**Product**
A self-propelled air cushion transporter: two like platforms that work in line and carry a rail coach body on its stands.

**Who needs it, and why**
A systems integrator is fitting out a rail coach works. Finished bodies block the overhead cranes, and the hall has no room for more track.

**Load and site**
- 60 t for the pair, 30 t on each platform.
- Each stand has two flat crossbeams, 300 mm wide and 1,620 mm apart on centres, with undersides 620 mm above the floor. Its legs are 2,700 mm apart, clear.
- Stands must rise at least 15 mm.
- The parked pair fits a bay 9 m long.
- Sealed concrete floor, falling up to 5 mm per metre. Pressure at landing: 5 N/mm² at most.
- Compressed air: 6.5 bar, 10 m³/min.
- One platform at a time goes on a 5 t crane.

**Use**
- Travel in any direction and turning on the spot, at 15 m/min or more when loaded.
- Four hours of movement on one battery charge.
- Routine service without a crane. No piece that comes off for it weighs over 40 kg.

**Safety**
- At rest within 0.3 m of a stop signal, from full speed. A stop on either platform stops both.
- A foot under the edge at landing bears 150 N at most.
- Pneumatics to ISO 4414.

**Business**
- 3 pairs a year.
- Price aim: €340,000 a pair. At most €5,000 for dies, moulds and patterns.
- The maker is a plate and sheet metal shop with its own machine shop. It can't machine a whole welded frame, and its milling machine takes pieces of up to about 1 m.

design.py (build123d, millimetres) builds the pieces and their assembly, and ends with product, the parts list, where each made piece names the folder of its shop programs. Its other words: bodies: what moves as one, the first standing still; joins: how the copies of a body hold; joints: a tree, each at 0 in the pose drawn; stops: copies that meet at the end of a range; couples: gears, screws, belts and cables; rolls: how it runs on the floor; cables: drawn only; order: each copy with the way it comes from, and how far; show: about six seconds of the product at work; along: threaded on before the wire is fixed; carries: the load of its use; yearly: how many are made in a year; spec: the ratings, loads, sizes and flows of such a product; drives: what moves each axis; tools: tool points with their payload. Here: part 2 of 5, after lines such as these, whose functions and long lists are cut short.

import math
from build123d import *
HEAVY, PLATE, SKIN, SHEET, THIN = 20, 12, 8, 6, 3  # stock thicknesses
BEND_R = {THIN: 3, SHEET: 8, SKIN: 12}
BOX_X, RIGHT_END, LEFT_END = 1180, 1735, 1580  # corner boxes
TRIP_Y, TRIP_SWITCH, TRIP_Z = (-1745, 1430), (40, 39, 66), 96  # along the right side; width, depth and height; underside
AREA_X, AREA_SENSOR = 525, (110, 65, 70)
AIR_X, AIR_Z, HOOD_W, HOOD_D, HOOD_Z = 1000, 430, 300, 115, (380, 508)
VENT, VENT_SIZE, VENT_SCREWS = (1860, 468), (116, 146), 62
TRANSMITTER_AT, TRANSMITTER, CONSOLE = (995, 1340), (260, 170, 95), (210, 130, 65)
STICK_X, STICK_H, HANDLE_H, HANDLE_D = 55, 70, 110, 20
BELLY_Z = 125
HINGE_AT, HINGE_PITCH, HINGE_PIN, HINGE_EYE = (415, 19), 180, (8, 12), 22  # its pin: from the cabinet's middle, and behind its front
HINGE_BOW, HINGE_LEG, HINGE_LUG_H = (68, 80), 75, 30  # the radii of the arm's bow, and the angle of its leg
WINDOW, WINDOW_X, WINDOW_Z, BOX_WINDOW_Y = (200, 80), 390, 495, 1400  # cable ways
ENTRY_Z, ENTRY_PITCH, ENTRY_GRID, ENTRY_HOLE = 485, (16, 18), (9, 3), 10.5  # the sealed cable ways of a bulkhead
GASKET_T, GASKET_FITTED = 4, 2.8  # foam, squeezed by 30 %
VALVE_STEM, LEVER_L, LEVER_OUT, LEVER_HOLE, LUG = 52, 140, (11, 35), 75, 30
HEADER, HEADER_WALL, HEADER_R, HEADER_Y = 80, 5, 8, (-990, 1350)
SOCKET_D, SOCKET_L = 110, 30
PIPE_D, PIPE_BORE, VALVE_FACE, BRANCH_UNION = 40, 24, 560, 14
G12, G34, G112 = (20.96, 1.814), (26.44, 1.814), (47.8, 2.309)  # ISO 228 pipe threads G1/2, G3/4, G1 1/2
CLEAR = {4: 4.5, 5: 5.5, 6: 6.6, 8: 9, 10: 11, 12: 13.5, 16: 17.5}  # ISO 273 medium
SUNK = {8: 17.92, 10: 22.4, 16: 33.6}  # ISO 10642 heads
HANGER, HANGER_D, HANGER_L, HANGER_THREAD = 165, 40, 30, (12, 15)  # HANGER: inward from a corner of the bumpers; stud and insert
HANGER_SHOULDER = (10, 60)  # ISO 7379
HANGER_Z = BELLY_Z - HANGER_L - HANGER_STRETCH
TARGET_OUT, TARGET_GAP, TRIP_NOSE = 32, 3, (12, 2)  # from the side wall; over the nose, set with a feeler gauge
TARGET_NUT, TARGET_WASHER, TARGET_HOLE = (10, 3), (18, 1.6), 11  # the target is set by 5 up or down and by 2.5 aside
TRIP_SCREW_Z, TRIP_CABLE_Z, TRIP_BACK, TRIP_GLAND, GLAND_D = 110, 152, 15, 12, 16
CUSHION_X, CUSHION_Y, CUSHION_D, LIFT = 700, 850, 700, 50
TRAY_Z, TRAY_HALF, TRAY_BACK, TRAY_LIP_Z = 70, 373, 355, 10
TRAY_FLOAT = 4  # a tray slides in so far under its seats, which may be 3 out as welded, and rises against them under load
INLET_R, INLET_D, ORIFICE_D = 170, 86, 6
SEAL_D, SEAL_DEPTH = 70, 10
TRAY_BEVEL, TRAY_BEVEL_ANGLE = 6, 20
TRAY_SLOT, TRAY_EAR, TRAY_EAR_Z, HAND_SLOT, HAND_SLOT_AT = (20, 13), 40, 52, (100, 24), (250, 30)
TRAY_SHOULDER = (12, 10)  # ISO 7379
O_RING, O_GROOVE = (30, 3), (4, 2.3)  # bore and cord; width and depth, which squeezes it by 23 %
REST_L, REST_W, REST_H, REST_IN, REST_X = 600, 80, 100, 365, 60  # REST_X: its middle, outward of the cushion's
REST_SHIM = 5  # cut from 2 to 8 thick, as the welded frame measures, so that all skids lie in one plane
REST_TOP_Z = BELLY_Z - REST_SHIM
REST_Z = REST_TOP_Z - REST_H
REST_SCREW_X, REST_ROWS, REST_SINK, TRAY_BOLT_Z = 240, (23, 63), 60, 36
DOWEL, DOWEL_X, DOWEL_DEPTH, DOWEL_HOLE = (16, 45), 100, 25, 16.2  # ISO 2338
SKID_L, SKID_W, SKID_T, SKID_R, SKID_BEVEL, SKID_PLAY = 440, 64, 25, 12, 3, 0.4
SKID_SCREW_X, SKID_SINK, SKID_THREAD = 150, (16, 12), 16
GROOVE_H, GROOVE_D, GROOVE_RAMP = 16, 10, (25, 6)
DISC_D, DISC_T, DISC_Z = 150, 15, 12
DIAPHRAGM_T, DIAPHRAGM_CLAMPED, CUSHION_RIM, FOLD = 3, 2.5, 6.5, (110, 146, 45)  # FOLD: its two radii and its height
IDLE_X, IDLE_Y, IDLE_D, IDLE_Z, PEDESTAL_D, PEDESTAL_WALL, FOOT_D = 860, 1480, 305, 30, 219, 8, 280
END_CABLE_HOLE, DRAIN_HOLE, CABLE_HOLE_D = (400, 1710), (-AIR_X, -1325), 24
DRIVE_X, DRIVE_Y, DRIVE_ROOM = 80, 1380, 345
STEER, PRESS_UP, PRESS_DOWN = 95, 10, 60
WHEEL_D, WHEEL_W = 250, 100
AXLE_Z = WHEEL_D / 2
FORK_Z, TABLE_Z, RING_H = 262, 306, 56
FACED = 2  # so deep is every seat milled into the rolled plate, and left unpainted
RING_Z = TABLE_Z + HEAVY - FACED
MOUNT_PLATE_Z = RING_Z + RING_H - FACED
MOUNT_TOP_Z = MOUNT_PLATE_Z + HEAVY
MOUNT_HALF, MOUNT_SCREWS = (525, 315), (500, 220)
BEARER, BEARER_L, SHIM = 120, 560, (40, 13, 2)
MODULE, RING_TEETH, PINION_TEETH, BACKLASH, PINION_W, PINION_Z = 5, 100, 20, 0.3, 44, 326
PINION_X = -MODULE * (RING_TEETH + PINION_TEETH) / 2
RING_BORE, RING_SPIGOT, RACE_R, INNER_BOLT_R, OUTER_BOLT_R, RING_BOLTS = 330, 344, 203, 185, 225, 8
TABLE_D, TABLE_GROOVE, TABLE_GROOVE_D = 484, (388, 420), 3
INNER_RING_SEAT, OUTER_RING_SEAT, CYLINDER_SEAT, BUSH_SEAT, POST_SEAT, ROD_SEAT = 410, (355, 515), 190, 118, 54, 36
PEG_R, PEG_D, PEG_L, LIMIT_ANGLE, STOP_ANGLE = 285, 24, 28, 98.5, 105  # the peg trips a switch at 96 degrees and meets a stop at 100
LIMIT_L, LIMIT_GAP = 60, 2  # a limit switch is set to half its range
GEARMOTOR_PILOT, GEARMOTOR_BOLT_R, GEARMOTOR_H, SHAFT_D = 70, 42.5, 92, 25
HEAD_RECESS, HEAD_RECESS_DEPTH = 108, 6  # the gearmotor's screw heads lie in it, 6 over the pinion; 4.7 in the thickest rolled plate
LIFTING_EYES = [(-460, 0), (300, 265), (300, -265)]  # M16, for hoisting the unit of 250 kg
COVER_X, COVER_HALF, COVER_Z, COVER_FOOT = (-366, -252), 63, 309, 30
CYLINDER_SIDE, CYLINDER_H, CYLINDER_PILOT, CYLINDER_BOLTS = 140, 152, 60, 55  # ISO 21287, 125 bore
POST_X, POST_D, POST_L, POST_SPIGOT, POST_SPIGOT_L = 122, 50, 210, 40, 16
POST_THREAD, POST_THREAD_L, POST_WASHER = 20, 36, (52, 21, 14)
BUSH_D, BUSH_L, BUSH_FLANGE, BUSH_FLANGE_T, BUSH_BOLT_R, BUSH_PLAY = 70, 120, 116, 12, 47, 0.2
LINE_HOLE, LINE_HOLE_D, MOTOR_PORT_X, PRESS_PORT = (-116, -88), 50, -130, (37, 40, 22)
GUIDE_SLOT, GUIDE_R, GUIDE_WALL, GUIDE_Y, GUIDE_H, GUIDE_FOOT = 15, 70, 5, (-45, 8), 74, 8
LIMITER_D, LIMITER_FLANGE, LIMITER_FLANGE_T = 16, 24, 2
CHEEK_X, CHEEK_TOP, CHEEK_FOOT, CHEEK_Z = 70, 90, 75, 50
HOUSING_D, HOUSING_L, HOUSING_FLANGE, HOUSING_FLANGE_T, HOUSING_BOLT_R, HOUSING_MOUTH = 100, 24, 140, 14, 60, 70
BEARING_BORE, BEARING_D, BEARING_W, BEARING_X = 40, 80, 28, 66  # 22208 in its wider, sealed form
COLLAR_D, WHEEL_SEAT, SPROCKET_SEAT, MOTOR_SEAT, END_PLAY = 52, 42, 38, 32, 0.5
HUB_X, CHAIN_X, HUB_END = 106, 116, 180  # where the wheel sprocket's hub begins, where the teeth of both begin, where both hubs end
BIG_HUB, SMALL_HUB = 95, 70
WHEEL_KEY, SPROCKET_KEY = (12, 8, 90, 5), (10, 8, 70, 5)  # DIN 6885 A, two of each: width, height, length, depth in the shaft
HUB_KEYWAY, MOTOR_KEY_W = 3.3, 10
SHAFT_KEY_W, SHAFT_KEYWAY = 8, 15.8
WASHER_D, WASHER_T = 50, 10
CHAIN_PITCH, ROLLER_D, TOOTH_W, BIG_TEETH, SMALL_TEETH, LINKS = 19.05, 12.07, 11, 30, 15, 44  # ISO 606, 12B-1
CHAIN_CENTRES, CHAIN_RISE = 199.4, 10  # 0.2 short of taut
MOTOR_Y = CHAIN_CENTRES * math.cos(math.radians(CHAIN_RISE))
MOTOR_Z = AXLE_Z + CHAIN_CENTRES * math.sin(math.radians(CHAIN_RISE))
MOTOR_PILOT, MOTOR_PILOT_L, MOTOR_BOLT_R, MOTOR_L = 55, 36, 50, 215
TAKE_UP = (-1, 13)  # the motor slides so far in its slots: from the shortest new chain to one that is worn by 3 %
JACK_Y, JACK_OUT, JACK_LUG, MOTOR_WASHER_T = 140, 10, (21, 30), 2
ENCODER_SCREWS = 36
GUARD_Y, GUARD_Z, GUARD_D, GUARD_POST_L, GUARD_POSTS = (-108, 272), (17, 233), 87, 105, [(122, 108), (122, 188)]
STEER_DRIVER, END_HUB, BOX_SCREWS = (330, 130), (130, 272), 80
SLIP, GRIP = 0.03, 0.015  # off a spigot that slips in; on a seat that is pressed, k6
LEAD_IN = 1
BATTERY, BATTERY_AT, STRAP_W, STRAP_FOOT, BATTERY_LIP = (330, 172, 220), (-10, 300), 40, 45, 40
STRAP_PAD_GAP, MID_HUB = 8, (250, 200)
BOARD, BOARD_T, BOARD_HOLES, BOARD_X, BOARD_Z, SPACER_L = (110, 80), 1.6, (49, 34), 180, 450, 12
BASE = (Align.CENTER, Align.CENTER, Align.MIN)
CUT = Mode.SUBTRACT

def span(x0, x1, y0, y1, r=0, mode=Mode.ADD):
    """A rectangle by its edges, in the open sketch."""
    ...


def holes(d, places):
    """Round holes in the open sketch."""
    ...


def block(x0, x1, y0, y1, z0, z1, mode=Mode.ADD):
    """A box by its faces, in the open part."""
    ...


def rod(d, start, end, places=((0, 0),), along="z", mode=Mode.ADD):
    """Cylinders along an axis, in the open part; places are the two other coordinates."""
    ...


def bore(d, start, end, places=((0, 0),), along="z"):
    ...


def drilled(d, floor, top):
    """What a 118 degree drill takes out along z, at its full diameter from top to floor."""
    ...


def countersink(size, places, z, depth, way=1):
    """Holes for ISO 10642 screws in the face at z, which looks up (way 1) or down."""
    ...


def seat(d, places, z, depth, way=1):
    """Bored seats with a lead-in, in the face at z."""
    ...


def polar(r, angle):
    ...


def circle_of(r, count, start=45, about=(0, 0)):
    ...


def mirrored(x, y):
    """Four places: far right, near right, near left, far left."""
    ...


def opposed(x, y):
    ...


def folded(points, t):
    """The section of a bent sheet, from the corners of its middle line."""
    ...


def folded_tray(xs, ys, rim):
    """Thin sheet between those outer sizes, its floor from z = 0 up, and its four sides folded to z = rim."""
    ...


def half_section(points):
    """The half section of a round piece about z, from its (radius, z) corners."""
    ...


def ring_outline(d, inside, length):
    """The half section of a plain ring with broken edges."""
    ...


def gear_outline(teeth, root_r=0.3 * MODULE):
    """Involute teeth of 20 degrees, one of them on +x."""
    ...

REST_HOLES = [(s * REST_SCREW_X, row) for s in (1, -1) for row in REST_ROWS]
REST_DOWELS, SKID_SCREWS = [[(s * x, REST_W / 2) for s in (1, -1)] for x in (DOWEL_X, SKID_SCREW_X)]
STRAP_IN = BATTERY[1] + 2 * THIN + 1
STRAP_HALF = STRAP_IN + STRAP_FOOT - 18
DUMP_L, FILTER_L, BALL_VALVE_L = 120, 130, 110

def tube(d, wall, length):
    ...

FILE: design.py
# ---------------------------------------------------------------- cushion parts
TRAY_FRONT = REST_X + REST_L / 2
BEVEL_RUN = TRAY_BEVEL / math.tan(math.radians(TRAY_BEVEL_ANGLE))
TRAY_SCREWS = [(0, 0), (-INLET_R, 50), (-INLET_R, -50)]


def make_rest():
    """Carries the parked load on its skid, and guides a tray in its groove, whose ramp lifts that off the floor"""
    end, (run, drop) = REST_L / 2, GROOVE_RAMP
    half = [(end - run, TRAY_Z), (end, TRAY_Z - drop), (end, TRAY_Z + GROOVE_H)]
    with BuildPart() as part:
        block(-end, end, 0, REST_W, REST_Z, REST_TOP_Z)
        with BuildSketch(Plane.XZ):
            Polygon(*half, *[(-x, z) for x, z in reversed(half)], align=None)
        extrude(amount=-GROOVE_D, mode=CUT)
        with BuildSketch():  # the pocket that keys the skid
            with Locations((0, REST_W / 2)):
                RectangleRounded(SKID_L + SKID_PLAY, SKID_W + SKID_PLAY, SKID_R)
        extrude(amount=SKID_T, mode=CUT)
        bore(8, SKID_T, SKID_T + SKID_THREAD, SKID_SCREWS)
        bore(CLEAR[12], REST_Z, REST_TOP_Z, REST_HOLES)
        bore(20, REST_Z, REST_SINK, REST_HOLES)
        with Locations(*REST_DOWELS):
            add(drilled(DOWEL[0], REST_TOP_Z - DOWEL_DEPTH - 2, REST_TOP_Z), mode=CUT)
        for s in (1, -1):
            bore(10, s * end, s * (end - 24), [(REST_ROWS[0], TRAY_BOLT_Z)], "x")
    return part.part


def make_rest_shim():
    """Between a rest and the belly plate"""
    with BuildPart() as part:
        with BuildSketch():
            span(-REST_L / 2, REST_L / 2, 0, REST_W, 4)
            holes(CLEAR[12], REST_HOLES)
            holes(CLEAR[16], REST_DOWELS)
        extrude(amount=REST_SHIM)
    return part.part


def make_skid():
    """The sole of a rest, bevelled so that it spares the floor; it may wear by 6 mm"""
    with BuildPart() as part:
        with BuildSketch():
            RectangleRounded(SKID_L, SKID_W, SKID_R)
        extrude(amount=SKID_T)
        chamfer(part.edges().group_by(Axis.Z)[0], SKID_BEVEL)
        bore(CLEAR[8], 0, SKID_T, opposed(SKID_SCREW_X, 0))
        bore(SKID_SINK[0], 0, SKID_SINK[1], opposed(SKID_SCREW_X, 0))
    return part.part


def make_tray():
    """Slides in from the side with its cushion, 24 kg together; it floats on two shoulder screws in the slots of its ears"""
    t, neck, ear = SKIN / 2, REST_IN - 5, REST_IN + TRAY_EAR
    with BuildPart() as part:
        section = folded([(-TRAY_BACK, TRAY_Z + t), (TRAY_FRONT + t, TRAY_Z + t), (TRAY_FRONT + t, TRAY_LIP_Z)], SKIN)
        extrude(Plane.XZ * section, amount=neck, both=True)
        with BuildSketch(Plane.XY.offset(TRAY_Z)):
            span(-TRAY_BACK, TRAY_FRONT - 40, -TRAY_HALF, TRAY_HALF)
        extrude(amount=SKIN)
        block(TRAY_FRONT, TRAY_FRONT + SKIN, -ear, ear, TRAY_LIP_Z, TRAY_EAR_Z)
        fillet(part.edges().filter_by(Axis.Z).group_by(Axis.X)[0], 150)
        with BuildSketch(Plane.XZ):  # a bevel that leads it under the seats and the lip of the inlet seal
            top = TRAY_Z + SKIN
            Polygon((-TRAY_BACK, top - TRAY_BEVEL), (BEVEL_RUN - TRAY_BACK, top), (-TRAY_BACK, top), align=None)
        extrude(amount=TRAY_HALF, both=True, mode=CUT)
        with BuildSketch(Plane.YZ.offset(TRAY_FRONT)):
            with Locations(*[(s * (REST_IN + REST_ROWS[0]), TRAY_BOLT_Z - (TRAY_SLOT[0] - TRAY_SLOT[1]) / 2) for s in (1, -1)]):
                SlotOverall(*TRAY_SLOT, 90)
            with Locations(*[(s * HAND_SLOT_AT[0], HAND_SLOT_AT[1]) for s in (1, -1)]):
                SlotOverall(*HAND_SLOT)
        extrude(amount=SKIN, mode=CUT)
        bore(PIPE_BORE, TRAY_Z, TRAY_Z + SKIN, [(-INLET_R, 0)])
        countersink(8, TRAY_SCREWS, TRAY_Z + SKIN, SKIN)
    return part.part


def sunk_disc(d, t):
    """A disc for one M10 countersunk screw, whose head lies in the face at z = t."""
    with BuildPart() as part:
        rod(d, 0, t)
        chamfer(part.edges().filter_by(GeomType.CIRCLE), LEAD_IN)
        countersink(10, [(0, 0)], t, t)
    return part.part


def make_clamp_disc():
    """Its screw draws it up into the neck of a diaphragm, which its rim squeezes against the backing's hub, from 3 to 2.5 mm"""
    return sunk_disc(DISC_D, DISC_T)


# ---------------------------------------------------------------- drive unit, about its steering axis
INNER_BOLTS = circle_of(INNER_BOLT_R, RING_BOLTS, 22.5)
OUTER_BOLTS = circle_of(OUTER_BOLT_R, RING_BOLTS, 22.5)
MOUNT_BOLTS = [(x - DRIVE_X, y) for x, y in mirrored(*MOUNT_SCREWS)]
GEARMOTOR_BOLTS = circle_of(GEARMOTOR_BOLT_R, 4, about=(PINION_X, 0))
STOPS = [polar(PEG_R, s * STOP_ANGLE) for s in (1, -1)]
LIMITS = [polar(PEG_R, s * LIMIT_ANGLE) for s in (1, -1)]
DRIVE_BOX_SCREWS = [(STEER_DRIVER[0], STEER_DRIVER[1] + s * BOX_SCREWS) for s in (1, -1)] + [(END_HUB[0] + s * BOX_SCREWS, END_HUB[1]) for s in (1, -1)]
POSTS, FORK_CLAMPS, TABLE_CLAMPS = opposed(POST_X, 0), mirrored(45, 75), mirrored(60, 150) + opposed(0, 130)
BUSH_HOLES = circle_of(BUSH_BOLT_R, 6, 30)
BUSH_BOLTS = [(post[0] + x, y) for post in POSTS for x, y in BUSH_HOLES]
COVER_SCREWS = [(PINION_X, s * (COVER_HALF + COVER_FOOT / 2)) for s in (1, -1)]
HOUSING_BOLTS = circle_of(HOUSING_BOLT_R, 4, about=(0, AXLE_Z))
MOTOR_BOLTS = circle_of(MOTOR_BOLT_R, 4, about=(MOTOR_Y, MOTOR_Z))
GUIDE_SCREWS = [(s * CYLINDER_BOLTS, -CYLINDER_BOLTS) for s in (1, -1)]


def make_drive_plate():
    """Carries the slewing ring and the steering gearmotor, both seats bored in one setting, in which the ring's and the screw heads' are faced"""
    with BuildPart() as part:
        with BuildSketch():
            span(-MOUNT_HALF[0] - DRIVE_X, MOUNT_HALF[0] - DRIVE_X, -MOUNT_HALF[1], MOUNT_HALF[1], 30)
            holes(CLEAR[12], MOUNT_BOLTS + INNER_BOLTS)
            holes(CLEAR[8], GEARMOTOR_BOLTS)
            holes(16, STOPS + LIFTING_EYES)
            holes(12, LIMITS)  # M12 x 1
            holes(5, DRIVE_BOX_SCREWS + COVER_SCREWS)
        extrude(amount=HEAVY)
        bore(INNER_RING_SEAT, 0, FACED)
        bore(HEAD_RECESS, 0, HEAD_RECESS_DEPTH, [(PINION_X, 0)])
        seat(RING_SPIGOT, [(0, 0)], FACED, HEAVY, -1)
        seat(GEARMOTOR_PILOT, [(PINION_X, 0)], HEAVY, HEAVY)
    return part.part


def make_turntable():
    """Hangs under the toothed ring; carries the press cylinder, the guide bushes and the stop peg"""
    with BuildPart() as part:
        with BuildSketch():
            Circle(TABLE_D / 2)
            with Locations((PEG_R - 40, 0)):
                SlotCenterToCenter(80, 56)
            holes(LINE_HOLE_D, [LINE_HOLE])
            holes(CLEAR[12], OUTER_BOLTS + mirrored(CYLINDER_BOLTS, CYLINDER_BOLTS))
            holes(CLEAR[8], TABLE_CLAMPS)  # for holding it while the seats are milled
            holes(8, BUSH_BOLTS)
            holes(16, [(PEG_R, 0)])
        extrude(amount=HEAVY)
        for (inner, outer), depth in ((OUTER_RING_SEAT, FACED), (TABLE_GROOVE, FACED + TABLE_GROOVE_D)):  # the groove's outer flank centres the ring
            with BuildSketch(Plane.XY.offset(HEAVY)):
                Circle(outer / 2)
                Circle(inner / 2, mode=CUT)
            extrude(amount=-depth, mode=CUT)
        bore(CYLINDER_SEAT, HEAVY - FACED, HEAVY)
        seat(CYLINDER_PILOT, [(0, 0)], HEAVY - FACED, HEAVY)
        bore(BUSH_SEAT, 0, FACED, POSTS)
        seat(BUSH_D, POSTS, FACED, HEAVY, -1)
    return part.part


def make_line_guide():
    """Holds the hoses and the encoder's cable on the steering axis, one above the other; its cheeks keep their bends to 70 mm"""
    edge, x = CYLINDER_SIDE / 2 - 2, GUIDE_SLOT / 2 + GUIDE_R
    with BuildPart() as part:
        with BuildSketch():
            span(-edge, edge, -edge, GUIDE_Y[1], 10)
            holes(LIMITER_D + 0.5, GUIDE_SCREWS)
        extrude(amount=GUIDE_FOOT)
        with BuildSketch():
            with Locations(*opposed(x, 0)):
                Circle(GUIDE_R)
                Circle(GUIDE_R - GUIDE_WALL, mode=CUT)
            span(-x / 2, x / 2, *GUIDE_Y, mode=Mode.INTERSECT)
        extrude(amount=GUIDE_H)
    return part.part


def make_fork_plate():
    """The back of the wheel fork; the seats of posts and piston rod are faced after welding"""
    with BuildPart() as part:
        with BuildSketch():
            RectangleRounded(2 * POST_X + 70, 110, 20)
            RectangleRounded(2 * (CHEEK_X + HEAVY + 10), 2 * CHEEK_TOP + 20, 10)
            holes(CLEAR[8], FORK_CLAMPS)  # for holding it while the seats are bored
        extrude(amount=HEAVY)
        bore(POST_SEAT, HEAVY - FACED, HEAVY, POSTS)
        bore(ROD_SEAT, HEAVY - FACED, HEAVY)
        seat(POST_SPIGOT, POSTS, HEAVY - FACED, HEAVY)
        countersink(16, [(0, 0)], 0, HEAVY, -1)
    return part.part


def cheek(lug):
    """A side of the wheel fork; both are bored in line after welding"""
    with BuildPart() as part:
        with BuildSketch() as outline:
            Polygon((CHEEK_TOP, FORK_Z), (-CHEEK_TOP, FORK_Z), (-CHEEK_FOOT, CHEEK_Z), (CHEEK_FOOT, CHEEK_Z), *lug, align=None)
            fillet([v for v in outline.vertices() if v.Y < FORK_Z - 1], 40)
            holes(8, HOUSING_BOLTS)
            if lug:
                for w, places in ((MOTOR_PILOT, [(MOTOR_Y, MOTOR_Z)]), (CLEAR[10], MOTOR_BOLTS)):
                    with Locations(*[(y + sum(TAKE_UP) / 2, z) for y, z in places]):
                        SlotCenterToCenter(TAKE_UP[1] - TAKE_UP[0], w, mode=CUT)
                holes(8, GUARD_POSTS)
        extrude(amount=HEAVY)
        seat(HOUSING_D, [(0, AXLE_Z)], HEAVY, HEAVY)
        if lug:
            mouth = min(part.faces().sort_by(Axis.Z)[0].inner_wires(), key=lambda wire: abs(wire.bounding_box().size.Y - MOTOR_PILOT))
            chamfer(mouth.edges(), LEAD_IN)
    return part.part


def make_plain_cheek():
    return cheek([])


def make_motor_cheek():
    return cheek([(278, 90), (278, 230)])


def make_jack_lug():
    """Its screw pushes the motor along its slots to tension the chain; then an open spanner, behind the chain, tightens the motor's hexagon screws"""
    with BuildPart() as part:
        with BuildSketch():
            span(0, JACK_LUG[0], -JACK_LUG[1] / 2, JACK_LUG[1] / 2)
            holes(8, [(JACK_OUT, 0)])
        extrude(amount=PLATE)
    return part.part


def make_chain_guard():
    """A folded tray over chain and sprockets, its inner face at z = 0"""
    tray = folded_tray(GUARD_Y, GUARD_Z, THIN - GUARD_D)
    with BuildPart() as part:
        add(tray)
        bore(CLEAR[8], 0, THIN, GUARD_POSTS)
    return part.part


def make_pinion_guard():
    """A folded cup under the pinion, open toward the toothed ring"""
    t, corner, (back, front) = THIN / 2, THIN + BEND_R[THIN] + 1, COVER_X
    y, low, high = COVER_HALF - t, COVER_Z + t, MOUNT_PLATE_Z - t
    with BuildPart() as part:
        hat = folded([(-COVER_HALF - COVER_FOOT, high), (-y, high), (-y, low), (y, low), (y, high), (COVER_HALF + COVER_FOOT, high)], THIN)
        extrude(Plane.YZ.offset(back + corner) * hat, amount=front - back - corner, dir=(1, 0, 0))
        extrude(Plane.XZ * folded([(back + corner, low), (back + t, low), (back + t, high - t)], THIN), amount=COVER_HALF - corner, both=True)
        bore(CLEAR[5], high - t, high + t, COVER_SCREWS)
    return part.part


def post_outline():
    r, s, c = POST_D / 2, (POST_SPIGOT - SLIP) / 2, LEAD_IN
    return [(s - c, -POST_SPIGOT_L), (s, c - POST_SPIGOT_L), (s, 0), (r, 0), (r, POST_L - 2 * c), (r - 2 * c, POST_L)]


def make_guide_post():
    """Hardened and ground shafting, 50 h6; its screw, at 100 kN, keeps the shoulder shut under 1000 N m"""
    with BuildPart() as part:
        revolve(half_section([(0, -POST_SPIGOT_L), *post_outline(), (0, POST_L)]), Axis.Z)
        bore(POST_THREAD, -POST_SPIGOT_L, POST_THREAD_L - POST_SPIGOT_L)
    return part.part


def bush_outline():
    f, r, i, c = BUSH_FLANGE / 2, (BUSH_D - SLIP) / 2, (POST_D + BUSH_PLAY) / 2, LEAD_IN
    outside = [(f - c, -BUSH_FLANGE_T), (f, c - BUSH_FLANGE_T), (f, 0), (r, 0), (r, BUSH_L - c), (r - c, BUSH_L)]
    return outside, [(i + c, -BUSH_FLANGE_T), (i, c - BUSH_FLANGE_T), (i, BUSH_L)]


def make_guide_bush():
    """A flanged bronze bush for a guide post, which is greased from above"""
    outside, inside = bush_outline()
    with BuildPart() as part:
        revolve(half_section(outside + inside[::-1]), Axis.Z)
        countersink(8, BUSH_HOLES, -BUSH_FLANGE_T, BUSH_FLANGE_T, -1)
    return part.part


def housing_outline():
    f, r, i, m, c = HOUSING_FLANGE / 2, (HOUSING_D - SLIP) / 2, BEARING_D / 2 + 0.01, HOUSING_MOUTH / 2, LEAD_IN
    floor = BEARING_W + END_PLAY - HOUSING_L
    outside = [(r - c, -HOUSING_L), (r, c - HOUSING_L), (r, 0), (f, 0), (f, HOUSING_FLANGE_T - c), (f - c, HOUSING_FLANGE_T)]
    return outside, [(i + c, -HOUSING_L), (i, c - HOUSING_L), (i, floor), (m, floor), (m, HOUSING_FLANGE_T)]


def make_bearing_housing():
    """Its seat is 80 H7; the two housings locate the axle between their shoulders"""
    outside, inside = housing_outline()
    with BuildPart() as part:
        revolve(half_section(outside + inside[::-1]), Axis.Z)
        bore(CLEAR[8], 0, HOUSING_FLANGE_T, circle_of(HOUSING_BOLT_R, 4))
    return part.part


def axle_steps():
    """(diameter, from, to) along the axle: bearing seat, collar, wheel seat, bearing seat, sprocket seat."""
    end = BEARING_X + BEARING_W
    return [(BEARING_BORE + GRIP, -end, -BEARING_X), (COLLAR_D, -BEARING_X, -WHEEL_W / 2), (WHEEL_SEAT + GRIP, -WHEEL_W / 2, WHEEL_W / 2 - 1),
            (BEARING_BORE + GRIP, WHEEL_W / 2 - 1, end - 1), (SPROCKET_SEAT + GRIP, end - 1, HUB_END - 1)]


AXLE_KEYS = [(*key, side) for key in ((WHEEL_KEY, WHEEL_SEAT, 0), (SPROCKET_KEY, SPROCKET_SEAT, (HUB_X + HUB_END) / 2 - 1)) for side in (1, -1)]  # key, seat, place, side


def key_plane(key, d, z, side):
    """The floor of a keyway in the axle."""
    return Plane((side * (d / 2 - key[3]), 0, z), (0, 0, 1), (side, 0, 0))


def make_axle():
    """Along z; wheel and sprocket are pressed on, each over two keys"""
    steps = axle_steps()
    with BuildPart() as part:
        for d, start, end in steps:
            rod(d, start, end)
        leading = [(steps[0][0], steps[0][1])] + [(d, end) for d, _, end in steps[2:]]
        chamfer([e for e in part.edges().filter_by(GeomType.CIRCLE) for d, z in leading
                 if abs(2 * e.radius - d) < 0.001 and abs(e.arc_center.Z - z) < 0.001], LEAD_IN / 2)
        for key, *place in AXLE_KEYS:
            w, h, length, _ = key
            with BuildSketch(key_plane(key, *place)):
                SlotOverall(length, w)
            extrude(amount=h, mode=CUT)
        bore(10, steps[-1][2] - 22, steps[-1][2])
    return part.part


INNER_SPACER = (COLLAR_D, BEARING_BORE + 0.2, BEARING_X - WHEEL_W / 2)
OUTER_SPACER = (COLLAR_D, SPROCKET_SEAT + 0.2, HUB_X - BEARING_X - BEARING_W)
STOP_SLEEVE = (PEG_D, 16.5, PEG_L)


def spacer(d, inside, length):
    with BuildPart() as part:
        revolve(half_section(ring_outline(d, inside, length)), Axis.Z)
    return part.part


def make_inner_spacer():
    """Between the wheel and its second bearing"""
    return spacer(*INNER_SPACER)


def make_outer_spacer():
    """Between that bearing and the sprocket"""
    return spacer(*OUTER_SPACER)


def make_post_washer():
    """Under the screw of a guide post"""
    return spacer(*POST_WASHER)


def make_stop_sleeve():
    """With its screw, the peg or a hard stop of the steering"""
    return spacer(*STOP_SLEEVE)


def make_end_washer():
    """Holds a sprocket or a pinion on its shaft end"""
    return sunk_disc(WASHER_D, WASHER_T)


def make_pinion():
    """Module 5, 20 teeth; bore 25 H7 with a DIN 6885 keyway"""
    with BuildPart() as part:
        extrude(gear_outline(PINION_TEETH, MODULE / 2), amount=PINION_W, dir=(0, 0, 1))
        seat(SHAFT_D, [(0, 0)], PINION_W, PINION_W)
        block(0, SHAFT_KEYWAY, -SHAFT_KEY_W / 2, SHAFT_KEY_W / 2, 0, PINION_W, CUT)
    return part.part


# ---------------------------------------------------------------- electrical parts that the maker makes
def make_battery_tray():
    """Its lips keep the batteries from sliding"""
    x, y = BATTERY[1] + 2 * THIN, BATTERY[0] / 2 + 2 * THIN
    return folded_tray((-x, x), (-y, y), BATTERY_LIP)


def make_battery_strap():
    """Holds both batteries down"""
    t = THIN / 2
    x, z = STRAP_IN + t, BATTERY[2] + THIN + STRAP_PAD_GAP + t
    with BuildPart() as part:
        section = folded([(-x - STRAP_FOOT, t), (-x, t), (-x, z), (x, z), (x, t), (x + STRAP_FOOT, t)], THIN)
        extrude(Plane.XZ * section, amount=STRAP_W / 2, both=True)
        bore(CLEAR[8], 0, THIN, opposed(STRAP_HALF, 0))
    return part.part


def make_strap_pad():
    """Foam, squeezed by a third, which takes up the scatter of the batteries' height"""
    with BuildPart() as part:
        Box(2 * BATTERY[1] - 20, STRAP_W, PLATE, align=BASE)
    return part.part


def make_valve_amplifier():
    """The bare board of a four-channel amplifier for proportional valves"""
    with BuildPart() as part:
        with BuildSketch():
            Rectangle(*BOARD)
            holes(4.3, mirrored(*BOARD_HOLES))
        extrude(amount=BOARD_T)
    return part.part

# ---------------------------------------------------------------- bought parts, to their catalogue sizes
SCREWS = {  # standard, size, length; all are of grade 8.8 or better, and set with medium thread locker
    "Lid screw": ("ISO10642", 8, 16), "Pad screw": ("ISO10642", 8, 20), "Bumper screw": ("ISO10642", 8, 25),
    "Mount screw": ("ISO4762", 10, 25), "Rail screw": ("ISO4017", 6, 25), "Splice screw": ("ISO7380", 8, 16), "Skid screw": ("ISO7380", 8, 25),
    "Rest screw": ("ISO4762", 12, 80), "Cushion screw": ("ISO10642", 8, 25), "Disc screw": ("ISO10642", 10, 30),
    "Drive screw": ("ISO4762", 12, 35), "Ring screw": ("ISO4762", 12, 45), "Cylinder screw": ("ISO4762", 12, 45), "Guide screw": ("ISO4762", 12, 25),
    "Rod screw": ("ISO10642", 16, 45), "Post screw": ("ISO4017", 20, 45), "Bush screw": ("ISO10642", 8, 30), "Housing screw": ("ISO4762", 8, 30),
    "Motor screw": ("ISO4017", 10, 35), "Jack screw": ("ISO4017", 8, 50), "Gearmotor screw": ("ISO4762", 8, 30), "Peg screw": ("ISO4017", 16, 45),
    "Shaft screw": ("ISO10642", 10, 25), "Encoder screw": ("ISO4762", 4, 12), "Box screw": ("ISO7380", 5, 16),
    "Front screw": ("ISO7380", 5, 12), "Cabinet screw": ("ISO7380", 5, 12), "Cover screw": ("ISO7380", 5, 12), "Strap screw": ("ISO4762", 8, 12),
    "Hub screw": ("ISO7380", 5, 16), "Hatch screw": ("ISO7380", 5, 12), "Guard screw": ("ISO4762", 8, 16), "Board screw": ("ISO7045", 4, 8),
}
HEADS = {"ISO4762": {4: (7, 4), 8: (13, 8), 10: (16, 10), 12: (18, 12)}, "ISO7380": {5: (9.5, 2.75), 8: (14, 4.4)},
         "ISO4017": {6: (10, 4), 8: (13, 5.3), 10: (16, 6.4), 16: (24, 10), 20: (30, 12.5)}, "ISO7045": {4: (8, 3.1)}}
LIMIT_TIP = TABLE_Z + HEAVY + PEG_L + HEADS["ISO4017"][16][1] + LIMIT_GAP - MOUNT_TOP_Z  # the face of a limit switch, from the top of the drive plate
HUB_H, DRIVER_H, FLANGE_T = 32, 50, 4
M12_PLUG, M23_PLUG = (15, 14), (26, 24)  # diameter and height; M12 carries signals, M23 up to 30 A in 4 mm2
HUB_PORTS = [(s * 15, y, M12_PLUG) for y in (-54, -18, 18, 54) for s in (-1, 1)]
END_HUB_PORTS = [(x, y, M23_PLUG if i == 1 else plug) for i, (x, y, plug) in enumerate(HUB_PORTS)]  # its trunk has 26 poles
DRIVER_PORTS = [(-28, y, M12_PLUG) for y in (-51, -17, 17, 51)] + [(15, y, M23_PLUG) for y in (-35, 35)]
BLOCK_L, NECK_L = 42, 14  # contact block, and the neck of a 22 mm head
SWITCH_STUDS, SWITCH_BODY_L, LINK_PLUG_L = 18, 70, 60
SPIGOT_L, COUPLING_L, UNION_L, BACKNUT = 20, 120, 18, (60, 12)
COUPLING_HEX, COUPLING_PLUG, SLEEVE_D, HOSE_TAIL_D, AIR_BORE = (70, 18), (54, 44), 78, 66, 38  # across and long
NIPPLE_L = LEFT_END - HEADER_Y[1] - SOCKET_L
STEM_D, LEVER_SCREW_L, STEM_SQUARE, STEM = 22, 6, 12, (62, 80)  # of the ball valve: its square runs from and to
BALL_BODY_D, BALL_VENT = 84, (5, 10)  # its vent: across and deep
TAIL_Z, TAIL_L, FITTING_H, DRAIN_TAIL = 25, 55, 25, (22, -243)


def make_screw(name):
    standard, d, length = SCREWS[name]
    shank = [(0, -length), (d / 2 - 0.5, -length), (d / 2, 0.5 - length)]
    if standard == "ISO10642":
        head, top = [(d / 2, (d - SUNK[d]) / 2), (SUNK[d] / 2, 0), (0, 0)], 0
    else:
        across, top = HEADS[standard][d]
        crown = [(across / 2, 0.9 * top), (0.45 * across, top)] if standard in ("ISO4762", "ISO4017") else [(across / 2, 0.2 * top), (0.4 * across, 0.65 * top), (0.24 * across, top)]
        head = [(d / 2, 0), (across / 2, 0), *crown, (0, top)]
    with BuildPart() as part:
        revolve(half_section(shank + head), Axis.Z)
        with BuildSketch(Plane.XY.offset(top)):
            RegularPolygon(across / 2 if standard == "ISO4017" else 0.32 * d, 6, major_radius=False)
        extrude(amount=-top if standard == "ISO4017" else -0.4 * d, mode=Mode.ADD if standard == "ISO4017" else CUT)
    return part.part


def make_door_lock():
    with BuildPart() as part:
        rod(22, 0, 4)
        rod(8, -SHEET - GASKET_FITTED - SKIN, 0)
        block(-4, 4, -4, 4, 1, 4, CUT)
    return part.part


def make_hinge_lug():
    """The frame part of a door's hinge, about its pin; it is welded behind the cabinet's front, which lies toward -y"""
    with BuildPart() as part:
        block(-HINGE_EYE / 2, HINGE_EYE / 2, SHEET - HINGE_AT[1], 0, -HINGE_LUG_H, 0)
        rod(HINGE_EYE, -HINGE_LUG_H, 0)
        rod(HINGE_PIN[0], 0, HINGE_PIN[1])
        chamfer(part.edges().sort_by(Axis.Z)[-1], LEAD_IN)
    return part.part


def make_hinge_arm():
    """The door part, about the pin. Its bow reaches round the door stop and the gasket, and is welded to the back of the door"""
    inner, outer = HINGE_BOW
    r, w = (inner + outer) / 2, outer - inner
    with BuildPart() as part:
        with BuildSketch():
            with BuildLine(mode=Mode.PRIVATE):
                bow = CenterArc((0, 0), r, HINGE_LEG, 135)
            SlotArc(bow.edge(), w)
            SlotCenterPoint(polar(r / 2, HINGE_LEG), (0, 0), w)
            Circle(HINGE_EYE / 2)
            span(-2 * r, 0, -2 * r, SHEET - GASKET_FITTED - HINGE_AT[1], mode=CUT)
            holes(HINGE_PIN[0] + 0.2, [(0, 0)])
        extrude(amount=SKIN / 2, both=True)
    return part.part


def make_transmitter():
    """The case of the portable control panel, with its battery and radio."""
    w, depth, h = TRANSMITTER
    with BuildPart() as part:
        with BuildSketch():
            RectangleRounded(w, depth, 50)
        extrude(amount=h)
        fillet(part.edges().group_by(Axis.Z)[0] + part.edges().group_by(Axis.Z)[-1], 18)
    return part.part


def make_transmitter_console():
    """Its top, with the sticks for lengthwise and sideways travel, the stop button, and the handle that guards them."""
    w, depth, h = CONSOLE
    x, y = w / 2 - HANDLE_D, depth / 2 - 1.5 * HANDLE_D
    with BuildPart() as part:
        with BuildSketch():
            RectangleRounded(w, depth, 30)
        extrude(amount=h)
        fillet(part.edges().group_by(Axis.Z)[-1], 6)
        for d, start, end in ((40, 0, 18), (12, 18, STICK_H - 25), (26, STICK_H - 25, STICK_H)):
            rod(d, h + start, h + end, [(s * STICK_X, -y / 2) for s in (1, -1)])
        rod(32, h, h + 22, [(0, -y)])
        with BuildLine(Plane.XZ.offset(-y)) as handle:
            FilletPolyline((-x, h), (-x, h + HANDLE_H), (x, h + HANDLE_H), (x, h), radius=35)
        with BuildSketch(Plane((-x, y, h))):
            Circle(HANDLE_D / 2)
        sweep(path=handle.wire())
    return part.part


def make_trip_switch():
    """Its back at x = 0, its underside at z = 0; its steel nose looks up at a screw head of the rail, and its gland passes the wall."""
    w, depth, h = TRIP_SWITCH
    with BuildPart() as part:
        block(0, depth, -w / 2, w / 2, 0, h)
        rod(TRIP_NOSE[0], h, h + TRIP_NOSE[1], [(TARGET_OUT, 0)])
        rod(TRIP_GLAND, -2 * PLATE, 0, [(0, TRIP_CABLE_Z - TRIP_Z)], "x")
        bore(CLEAR[10], 0, depth, [(0, TRIP_SCREW_Z - TRIP_Z)], "x")
        bore(20, TRIP_BACK, depth, [(0, TRIP_SCREW_Z - TRIP_Z)], "x")
    return part.part


def make_area_sensor():
    """Hangs under a corner of a cabinet, its back at x = 0, and watches the way ahead over the rail."""
    w, depth, h = AREA_SENSOR
    with BuildPart() as part:
        block(0, depth, -w / 2, w / 2, 0, h)
        fillet(part.edges().filter_by(Axis.Z).group_by(Axis.X)[-1], 4)
        rod(GLAND_D, -2 * PLATE, 0, [(0, h / 2)], "x")
        bore(10, h - 24, h, [(depth / 2, 0)])
    return part.part


def make_rail_hanger():
    """A rubber mount with a bonded stud above and a tapped insert below, drawn as the rail stretches it"""
    top = BELLY_Z - HANGER_Z
    with BuildPart() as part:
        rod(HANGER_D, 0, top)
        rod(8, top, top + HANGER_THREAD[0])
        bore(8, 0, HANGER_THREAD[1])
    return part.part


def nut(d, flats, height):
    with BuildPart() as part:
        with BuildSketch():
            RegularPolygon(flats / 2, 6, major_radius=False)
            Circle(d / 2, mode=CUT)
        extrude(amount=height)
    return part.part


def make_rail_nut():
    """ISO 4035 M6; two clamp a target screw in the wide hole of its bridge"""
    return nut(6, *TARGET_NUT)


def make_rail_washer():
    """ISO 7093 M6"""
    d, t = TARGET_WASHER
    return tube(d, (d - 6.4) / 2, t)


def make_rest_dowel():
    """Pressed into a rest, which it keys to the belly plate"""
    with BuildPart() as part:
        rod(DOWEL[0], 0, DOWEL[1])
        chamfer(part.edges().filter_by(GeomType.CIRCLE), DOWEL[0] / 10)
    return part.part


def make_jack_nut():
    """ISO 4032 M8"""
    return nut(8, 13, 6.8)


def make_antenna_nut():
    """ISO 4035 M16 x 1.5, so that the antenna goes in without being turned"""
    return nut(16, 24, 8)


def make_backnut():
    """Two clamp a hose coupling to the wall of its box, which takes the hose's pull"""
    return nut(G112[0], *BACKNUT)


def make_motor_washer():
    """ISO 7089 M10"""
    return tube(20, 4.75, MOTOR_WASHER_T)


def make_compression_limiter():
    """Its flange holds the line guide, and the screw clamps through its sleeve, not on the plastic"""
    with BuildPart() as part:
        rod(LIMITER_D, 0, GUIDE_FOOT)
        rod(LIMITER_FLANGE, GUIDE_FOOT, GUIDE_FOOT + LIMITER_FLANGE_T)
        bore(CLEAR[12], 0, GUIDE_FOOT + LIMITER_FLANGE_T)
    return part.part


def make_shim():
    """Peeled until a drive plate lies on all four without being bent"""
    d, hole, t = SHIM
    return tube(d, (d - hole) / 2, t)


def shoulder_screw(d, length, size, thread_l, head_d, head_h):
    """ISO 7379, about its shoulder"""
    with BuildPart() as part:
        rod(size, -thread_l, 0)
        rod(d, 0, length)
        rod(head_d, length, length + head_h)
        with BuildSketch(Plane.XY.offset(length + head_h)):
            RegularPolygon(d / 4, 6, major_radius=False)
        extrude(amount=-head_h / 2, mode=CUT)
    return part.part


def make_tray_bolt():
    return shoulder_screw(*TRAY_SHOULDER, 10, 16, 18, 9)


def make_hanger_screw():
    return shoulder_screw(*HANGER_SHOULDER, 8, 13, 16, 7)


def make_lever_screw():
    """ISO 4026 M5 x 6"""
    with BuildPart() as part:
        rod(5, -LEVER_SCREW_L, 0)
        with BuildSketch():
            RegularPolygon(1.25, 6, major_radius=False)
        extrude(amount=-2, mode=CUT)
    return part.part


def make_inlet_seal():
    """Solid rubber; the air behind its lip presses that onto the tray. Free, it reaches 8 mm down; it is drawn as fitted"""
    r, t, tip, lip = SEAL_D / 2, 3, 19, -TRAY_FLOAT - 0.3
    with BuildPart() as part:
        revolve(half_section([(r, SEAL_DEPTH), (tip, SEAL_DEPTH), (tip, SEAL_DEPTH - t), (r - t, SEAL_DEPTH - t), (r - t, 2), (tip, lip + 2), (tip, lip),
                              (tip + t, lip), (r, 0)]), Axis.Z)
    return part.part


def make_o_ring():
    """Seals a tray to its backing plate"""
    with BuildPart() as part:
        Torus(sum(O_RING) / 2, O_RING[1] / 2)
    return part.part


def make_grommet():
    """Edge protection for a cable way in 12 mm plate"""
    with BuildPart() as part:
        for z, t, grow in ((-2, 2, 8), (0, PLATE, 0), (PLATE, 2, 8)):
            with BuildSketch(Plane.XY.offset(z)):
                SlotOverall(WINDOW[0] + grow, WINDOW[1] + grow)
                SlotOverall(WINDOW[0] - 5, WINDOW[1] - 5, mode=CUT)
            extrude(amount=t)
    return part.part


def make_cable_entry():
    """Seals a cable way of a bulkhead; the membranes in its holes, which the cables pierce, are left out"""
    with BuildPart() as part:
        add(make_grommet())
        with BuildSketch():
            SlotOverall(*WINDOW)
            with GridLocations(*ENTRY_PITCH, *ENTRY_GRID):
                Circle(ENTRY_HOLE / 2, mode=CUT)
        extrude(amount=SHEET)
    return part.part


def make_round_grommet():
    """For a cable or hose through the belly plate: a collar above, a barb below"""
    r, i = CABLE_HOLE_D / 2, 6
    with BuildPart() as part:
        revolve(half_section([(i, -5), (r - 1, -5), (r + 0.7, -1), (r + 0.7, 0), (r, 0), (r, PLATE), (r + 4, PLATE), (r + 4, PLATE + 4), (i, PLATE + 4)]), Axis.Z)
    return part.part


def make_vent():
    with BuildPart() as part:
        with BuildSketch():
            RectangleRounded(*VENT_SIZE, 6)
            holes(CLEAR[5], [(0, s * VENT_SCREWS) for s in (1, -1)])
            with GridLocations(0, 14, 1, 7):
                Rectangle(90, 6, mode=CUT)
        extrude(amount=SHEET)
    return part.part


def make_cushion_backing():
    """The backing plate of an air bearing: the diaphragm's neck is vulcanised into its hub, and the diaphragm's edge is crimped in its rim"""
    r, foot, under = CUSHION_D / 2, DISC_Z + DISC_T, TRAY_Z - 5
    rim, neck = r - CUSHION_RIM, DISC_D / 2 + DIAPHRAGM_CLAMPED
    band, hub = rim - DIAPHRAGM_CLAMPED, neck + CUSHION_RIM
    with BuildPart() as part:
        revolve(half_section([(0, foot), (neck, foot), (neck, DISC_Z), (hub, DISC_Z), (hub, 40), (40, 40), (40, under),
                              (band - 4, under), (band - 4, under - 15), (band, under - 15), (band, under), (rim, under), (rim, 10), (r, 10), (r, TRAY_Z), (0, TRAY_Z)]), Axis.Z)
        rod(28, TRAY_Z - 24, TRAY_Z, TRAY_SCREWS[1:])
        bore(8, TRAY_Z - 21, TRAY_Z, TRAY_SCREWS)
        bore(10, foot, foot + 20)
        bore(PIPE_BORE, under, TRAY_Z, [(-INLET_R, 0)])
        with BuildSketch(Plane.XY.offset(TRAY_Z)):
            with Locations((-INLET_R, 0)):
                Circle((sum(O_RING) + O_GROOVE[0]) / 2)
                Circle((sum(O_RING) - O_GROOVE[0]) / 2, mode=CUT)
        extrude(amount=-O_GROOVE[1], mode=CUT)
    return part.part


def make_cushion_diaphragm():
    """A ring-shaped bag, fast at its upright neck and its edge; drawn empty. Its fold unrolls for the lift, and four holes feed the room under it"""
    t, (inner, outer, crest) = DIAPHRAGM_T / 2, FOLD
    r, neck = CUSHION_D / 2 - CUSHION_RIM - t, DISC_D / 2 + t
    with BuildPart() as part:
        with BuildSketch(Plane.XZ):
            with BuildLine():
                FilletPolyline((neck, DISC_Z + DISC_T - 1), (neck, t), (inner, t), (inner, crest), (outer, crest), (outer, t), (CUSHION_D / 4, t), radius=10)
                FilletPolyline((CUSHION_D / 4, t), (r, t), (r, TRAY_Z - 6), radius=40)
            trace(line_width=DIAPHRAGM_T)
        revolve(axis=Axis.Z)
        bore(10, crest - DIAPHRAGM_T, crest + DIAPHRAGM_T, circle_of((inner + outer) / 2, 4))
    return part.part


def make_idle_cushion():
    """A small air bearing for running empty, deflated; its hollow stud opens into the pedestal"""
    r = IDLE_D / 2
    with BuildPart() as part:
        revolve(half_section([(6, 14), (40, 14), (r - 45, 2), (r - 12, 4), (r, 18), (r, IDLE_Z), (G12[0] / 2, IDLE_Z),
                              (G12[0] / 2, IDLE_Z + PLATE), (6, IDLE_Z + PLATE)]), Axis.Z)
    return part.part


def make_hose_fitting():
    """In the belly plate over a pedestal, under the lid of a corner box"""
    with BuildPart() as part:
        add(nut(8, 24, 8))
        rod(G12[0], -10, 0)
        rod(18, 8, FITTING_H)
        bore(8, -10, FITTING_H)
    return part.part


def make_exhaust_valve():
    """When its hose is vented it empties the cushion through its silencer, in half a second; its tail swivels"""
    with BuildPart() as part:
        rod(G34[0], -16, 0)
        rod(56, 0, 2 * TAIL_Z)
        rod(44, 2 * TAIL_Z, 130)
        rod(28, -TAIL_L, 0, [(0, TAIL_Z)], "x")
        bore(18, -16, TAIL_Z + 9)
        bore(18, -TAIL_L, 0, [(0, TAIL_Z)], "x")
    return part.part


def on_branch(depth):
    """Adds the G3/4 port of a valve to the open part: a swivel union toward -x, so that it is fitted upright without being turned."""
    with BuildSketch(Plane.YZ.offset(-BRANCH_UNION)) as nut:
        RegularPolygon(18, 6, major_radius=False)
    extrude(nut.sketch, amount=BRANCH_UNION - 2)
    rod(G34[0], -BRANCH_UNION - 16, 0, along="x")
    bore(18, -BRANCH_UNION - 16, depth, along="x")


def make_regulator():
    """Flow along x"""
    with BuildPart() as part:
        block(0, 90, -35, 35, -40, 40)
        rod(64, 40, 95, [(45, 0)])
        rod(28, 90, 115, along="x")
        rod(14, 45, 95, [(0, 75)], "x")
        on_branch(115)
    return part.part


def make_motor_valve():
    """Its closed centre brakes the air motor"""
    with BuildPart() as part:
        block(0, 90, -45, 45, -35, 35)
        rod(50, 35, 95, [(45, 0)])
        rod(20, 90, 110, opposed(20, 0), "x")
        rod(14, 45, 95, [(0, 75)], "x")
        rod(30, -80, -35, [(45, 22), (45, -22)])
        on_branch(30)
    return part.part


def make_pilot_block():
    """Serves one press cylinder, whose air its check valve keeps in at a stop, and two idle cushions, each with its own regulator"""
    with BuildPart() as part:
        block(0, 90, -60, 60, -35, 35)
        for y in (-40, 0, 40):
            block(15, 75, y - 16, y + 16, 35, 90)
        rod(34, -85, -35, [(45, y) for y in (-40, 0, 40)])
        rod(14, 90, 105, [(y, 0) for y in (-45, -15, 15, 45)], "x")
        rod(14, 45, 95, [(0, 75)], "x")
        on_branch(30)
    return part.part


def in_line(length):
    """Adds the ports of a G1 1/2 unit to the open part: a swivel union toward +y, so that it is fitted without being turned, and a thread at y = -length."""
    with BuildSketch(Plane.XZ.offset(1)) as nut:
        RegularPolygon(32.5, 6, major_radius=False)
    extrude(nut.sketch, amount=UNION_L - 1)
    rod(G112[0] + 6, -1, 0, along="y")
    rod(G112[0], 0, SPIGOT_L, along="y")
    bore(G112[0], -length, SPIGOT_L + 4 - length, along="y")
    bore(AIR_BORE, -length, SPIGOT_L, along="y")


def make_dump_valve():
    """Without current it shuts the supply and vents the header"""
    with BuildPart() as part:
        block(-48, 48, -DUMP_L, -UNION_L, -48, 48)
        block(-25, 25, -90, -30, 48, 90)
        rod(14, 25, 45, [(-60, 70)], "x")
        rod(70, -190, -48, [(0, -DUMP_L / 2)])
        in_line(DUMP_L)
    return part.part


def make_air_filter():
    """Its element lifts out through the cap on top; it drains by itself, through a hose"""
    with BuildPart() as part:
        block(-55, 55, -FILTER_L, -UNION_L, -45, 50)
        rod(100, -230, -45, [(0, -FILTER_L / 2)])
        rod(20, -255, -230, [(0, -FILTER_L / 2)])
        rod(12, -FILTER_L / 2 - DRAIN_TAIL[0], -FILTER_L / 2, [(0, DRAIN_TAIL[1])], "y")
        rod(90, 50, 65, [(0, -FILTER_L / 2 - 8)])
        in_line(FILTER_L)
    return part.part


def make_ball_valve():
    """Drawn open, its stem toward the side wall. Shut, its ball uncovers the vent below and empties the filter, as ISO 4414 asks of a lock-out"""
    h = STEM_SQUARE / 2
    with BuildPart() as part:
        rod(62, -BALL_VALVE_L, -UNION_L, along="y")
        rod(BALL_BODY_D, -80, -25, along="y")
        bore(BALL_VENT[0], -BALL_BODY_D / 2, BALL_VENT[1] - BALL_BODY_D / 2, [(0, -VALVE_STEM)])
        rod(STEM_D, -STEM[0], 0, [(-VALVE_STEM, 0)], "x")
        block(-STEM[1], -STEM[0], -VALVE_STEM - h, h - VALVE_STEM, -h, h)
        in_line(BALL_VALVE_L)
    return part.part


def make_valve_lever():
    """About the valve's stem; it passes the side wall, and shuts the air from outside by a quarter turn up to the lock lug"""
    h, (near, far) = STEM_SQUARE / 2, [AIR_X - BOX_X - out for out in LEVER_OUT]
    with BuildPart() as part:
        rod(STEM_D, far, -STEM[0], along="x")
        block(far, near, 0, LEVER_L, -SHEET / 2, SHEET / 2)
        bore(10, -SHEET, SHEET, [((near + far) / 2, LEVER_HOLE)])
        block(-STEM[1] - 1, -STEM[0], -h, h, -h, h, CUT)
        bore(5, 0, STEM_D, [(-sum(STEM) / 2, 0)])
    return part.part


COUPLING_NECK = BACKNUT[1] + 4
COUPLING_COLLAR = COUPLING_NECK + COUPLING_HEX[1]
SOCKET_MOUTH = COUPLING_COLLAR + 6
PLUG_END = SOCKET_MOUTH + COUPLING_PLUG[1]


def bulkhead_nipple(end):
    """Adds a long threaded nipple, which passes the wall of a corner box toward +y, to the open part, and bores all through from y = -end."""
    rod(G112[0], -COUPLING_NECK, NIPPLE_L + SPIGOT_L, along="y")
    with BuildSketch(Plane.XZ.offset(COUPLING_NECK)) as collar:
        RegularPolygon(COUPLING_HEX[0] / 2, 6, major_radius=False)
    extrude(collar.sketch, amount=COUPLING_HEX[1])
    bore(AIR_BORE, -end, NIPPLE_L + SPIGOT_L, along="y")


def make_hose_coupling():
    """The inlet is a plug. A hose that brings air ends in a socket, so it fits here alone, ahead of ball valve, filter and dump valve."""
    with BuildPart() as part:
        rod(COUPLING_PLUG[0], -PLUG_END, -COUPLING_COLLAR, along="y")
        bulkhead_nipple(PLUG_END)
    return part.part


def make_hose_socket():
    """The end of the supply hose or the link hose, on the inlet's plug."""
    with BuildPart() as part:
        rod(SLEEVE_D, -PLUG_END - 6, -SOCKET_MOUTH, along="y")
        rod(HOSE_TAIL_D, -COUPLING_L, -PLUG_END - 6, along="y")
        bore(COUPLING_PLUG[0], -PLUG_END, -SOCKET_MOUTH, along="y")
        bore(AIR_BORE, -COUPLING_L, -PLUG_END, along="y")
    return part.part


def make_outlet_coupling():
    """The outlet is a self-closing socket: it takes the plug of the link hose, and the supply hose's socket cannot go on it"""
    with BuildPart() as part:
        rod(SLEEVE_D, -COUPLING_L, -COUPLING_COLLAR, along="y")
        bore(COUPLING_PLUG[0], -COUPLING_L, COUPLING_PLUG[1] - COUPLING_L, along="y")
        bulkhead_nipple(COUPLING_L)
    return part.part


RING_STEP = 8  # by which each ring of the slewing bearing stands back from the other's face


def make_inner_ring():
    """The fixed ring of the slewing bearing, with its row of balls"""
    with BuildPart() as part:
        rod(2 * RACE_R - 0.2, RING_STEP, RING_H)
        rod(RING_SPIGOT - 2 * SLIP, RING_H, RING_H + 4)
        with Locations((0, 0, RING_H / 2)):
            Torus(RACE_R, 9)
        bore(RING_BORE, 0, RING_H + 4)
        bore(12, RING_H - 32, RING_H, INNER_BOLTS)
    return part.part


def make_toothed_ring():
    with BuildPart() as part:
        extrude(gear_outline(RING_TEETH), amount=RING_H - RING_STEP, dir=(0, 0, 1))
        rod(TABLE_GROOVE[1] - 2 * SLIP, 0.5 - TABLE_GROOVE_D, 0)
        bore(2 * RACE_R, -TABLE_GROOVE_D, RING_H)
        with Locations((0, 0, RING_H / 2)):
            Torus(RACE_R, 9.1, mode=CUT)
        bore(12, 0, 32, OUTER_BOLTS)
    return part.part


def make_steering_gearmotor():
    """Worm box and motor, standing on z = 0, with a centring spigot below"""
    with BuildPart() as part:
        with BuildSketch():
            RectangleRounded(104, 104, 20)
        extrude(amount=GEARMOTOR_H)
        rod(70, -58, 70, [(-50, GEARMOTOR_H / 2)], "y")
        rod(84, 70, 260, [(-50, GEARMOTOR_H / 2)], "y")
        rod(20, GEARMOTOR_H / 2, GEARMOTOR_H + 4, [(-50, 230)])
        rod(GEARMOTOR_PILOT - 2 * SLIP, -8, 0)
        bore(35.1, -8, GEARMOTOR_H)
        bore(8, 0, 20, circle_of(GEARMOTOR_BOLT_R, 4))
        bore(4, GEARMOTOR_H - 12, GEARMOTOR_H, opposed(ENCODER_SCREWS, 0))
    return part.part


def keyed_end(d, key_w, keyway, start, end):
    """Adds a shaft end with its key toward +x and an M10 centre hole to the open part."""
    way = math.copysign(1, end - start)
    rod(d, start, end)
    block(0, keyway - 0.3, -key_w / 2 + 0.02, key_w / 2 - 0.02, start + 2 * way, end - 2 * way)
    bore(10, end, end - 22 * way)


def make_steering_shaft():
    shoulder = PINION_Z + PINION_W - MOUNT_TOP_Z
    with BuildPart() as part:
        rod(35, shoulder, GEARMOTOR_H)
        rod(12, GEARMOTOR_H, GEARMOTOR_H + 22)
        keyed_end(SHAFT_D - SLIP, SHAFT_KEY_W, SHAFT_KEYWAY, shoulder, shoulder - PINION_W + 1)
    return part.part


def make_encoder():
    """A 58 mm hollow-shaft encoder on its flange, plug toward +y"""
    with BuildPart() as part:
        with BuildSketch():
            SlotOverall(2 * ENCODER_SCREWS + 14, 58)
            holes(CLEAR[4], opposed(ENCODER_SCREWS, 0))
        extrude(amount=FLANGE_T)
        rod(58, FLANGE_T, 42)
        rod(14, 0, 42, [(0, 26)], "y")
        bore(12.2, 0, 24)
    return part.part


PISTON_Z, PISTON_T = 415, 30


def make_press_cylinder():
    """Its end covers are the stops of the wheel press"""
    with BuildPart() as part:
        with BuildSketch():
            RectangleRounded(CYLINDER_SIDE, CYLINDER_SIDE, 14)
        extrude(amount=CYLINDER_H)
        rod(CYLINDER_PILOT - 2 * SLIP, -6, 0)
        x, y, z = PRESS_PORT
        for s in (1, -1):
            block(s * x, s * (x + 20), y - 8, y + 8, CYLINDER_H, CYLINDER_H + z + 8)
        bore(32.1, -6, 40)
        bore(125, PISTON_Z - PRESS_DOWN - RING_Z, PISTON_Z + PISTON_T + PRESS_UP - RING_Z)
        bore(12, 0, 30, mirrored(CYLINDER_BOLTS, CYLINDER_BOLTS))
        bore(12, CYLINDER_H - 18, CYLINDER_H, GUIDE_SCREWS)
    return part.part


def make_press_piston():
    height = PISTON_Z - FORK_Z - HEAVY + FACED
    with BuildPart() as part:
        rod(32, 0, height)
        rod(124.9, height, height + PISTON_T)
        bore(16, 0, 32)
    return part.part


def make_air_motor():
    """Vane motor and planetary reducer behind the flange at z = 0, ports toward -y"""
    with BuildPart() as part:
        rod(MOTOR_PILOT - 2 * SLIP, 0, MOTOR_PILOT_L)
        rod(124, -14, 0)
        rod(84, -24, -14)
        rod(110, -120, -24)
        rod(90, -MOTOR_L, -120)
        rod(12, -MOTOR_L - 22, -MOTOR_L)
        block(-28, 28, -48, 0, MOTOR_PORT_X - CHEEK_X - 14, MOTOR_PORT_X - CHEEK_X + 14)
        bore(40.1, -60, MOTOR_PILOT_L)
        bore(10, -14, 0, circle_of(MOTOR_BOLT_R, 4))
        bore(4, -MOTOR_L, 12 - MOTOR_L, [(0, ENCODER_SCREWS), (0, -ENCODER_SCREWS)])
    return part.part


def make_motor_shaft():
    with BuildPart() as part:
        rod(40, -59.9, CHAIN_X - CHEEK_X)
        keyed_end(MOTOR_SEAT + GRIP, MOTOR_KEY_W, MOTOR_SEAT / 2 + HUB_KEYWAY, CHAIN_X - CHEEK_X, HUB_END - CHEEK_X - 1)
    return part.part


def make_wheel():
    """A polyurethane tread on a steel centre"""
    r, w = WHEEL_D / 2, WHEEL_W / 2
    half = [(WHEEL_SEAT / 2, w), (42, w), (46, 12), (88, 12), (92, w), (r - 4, w), (r, w - 4)]
    with BuildPart() as part:
        revolve(half_section(half + [(x, -z) for x, z in reversed(half)]), Axis.Z)
        Box(WHEEL_SEAT + 2 * HUB_KEYWAY, WHEEL_KEY[0], WHEEL_W, mode=CUT)
    return part.part


def make_bearing_cone():
    """The inner ring of a 22208 with its rollers"""
    with BuildPart() as part:
        revolve(half_section([(BEARING_BORE / 2, 0), (26, 0), (26, 3), (34, 3), (34, BEARING_W - 3), (26, BEARING_W - 3), (26, BEARING_W), (BEARING_BORE / 2, BEARING_W)]), Axis.Z)
    return part.part


def make_bearing_cup():
    """The outer ring of a 22208 with its seals"""
    with BuildPart() as part:
        revolve(half_section([(26.1, 0.5), (35, 0.5), (35, 0), (BEARING_D / 2, 0), (BEARING_D / 2, BEARING_W), (35, BEARING_W), (35, BEARING_W - 0.5), (26.1, BEARING_W - 0.5),
                              (26.1, BEARING_W - 2.95), (34.05, BEARING_W - 2.95), (34.05, 2.95), (26.1, 2.95)]), Axis.Z)
    return part.part


def parallel_key(w, h, length, _):
    with BuildPart() as part:
        with BuildSketch():
            SlotOverall(length, w)
        extrude(amount=h)
    return part.part


def make_wheel_key():
    return parallel_key(*WHEEL_KEY)


def make_sprocket_key():
    return parallel_key(*SPROCKET_KEY)


def pitch_radius(teeth):
    return CHAIN_PITCH / (2 * math.sin(math.pi / teeth))


def sprocket(teeth, hub_d, start, shaft, key_w, keyway, first_gap):
    """Its teeth begin at z = 0 and its hub at start; keyway: from where to where it runs across the bore"""
    r, end = pitch_radius(teeth), HUB_END - CHAIN_X
    with BuildPart() as part:
        rod(hub_d, start, end)
        with BuildSketch():
            Circle(r + 4.5)
            with PolarLocations(r, teeth, first_gap):
                Circle(ROLLER_D / 2 + 0.3, mode=CUT)
                Polygon((-2, -5.9), (8, -10.5), (8, 10.5), (-2, 5.9), align=None, mode=CUT)
        extrude(amount=TOOTH_W)
        bore(shaft, start, end)
        block(*keyway, -key_w / 2, key_w / 2, start, end, CUT)
    return part.part


def make_wheel_sprocket():
    return sprocket(BIG_TEETH, BIG_HUB, HUB_X - CHAIN_X, SPROCKET_SEAT, SPROCKET_KEY[0], [s * (SPROCKET_SEAT / 2 + HUB_KEYWAY) for s in (-1, 1)], CHAIN_RISE - 90)


def make_motor_sprocket():
    return sprocket(SMALL_TEETH, SMALL_HUB, 0, MOTOR_SEAT, MOTOR_KEY_W, (0, MOTOR_SEAT / 2 + HUB_KEYWAY), CHAIN_RISE + 90)
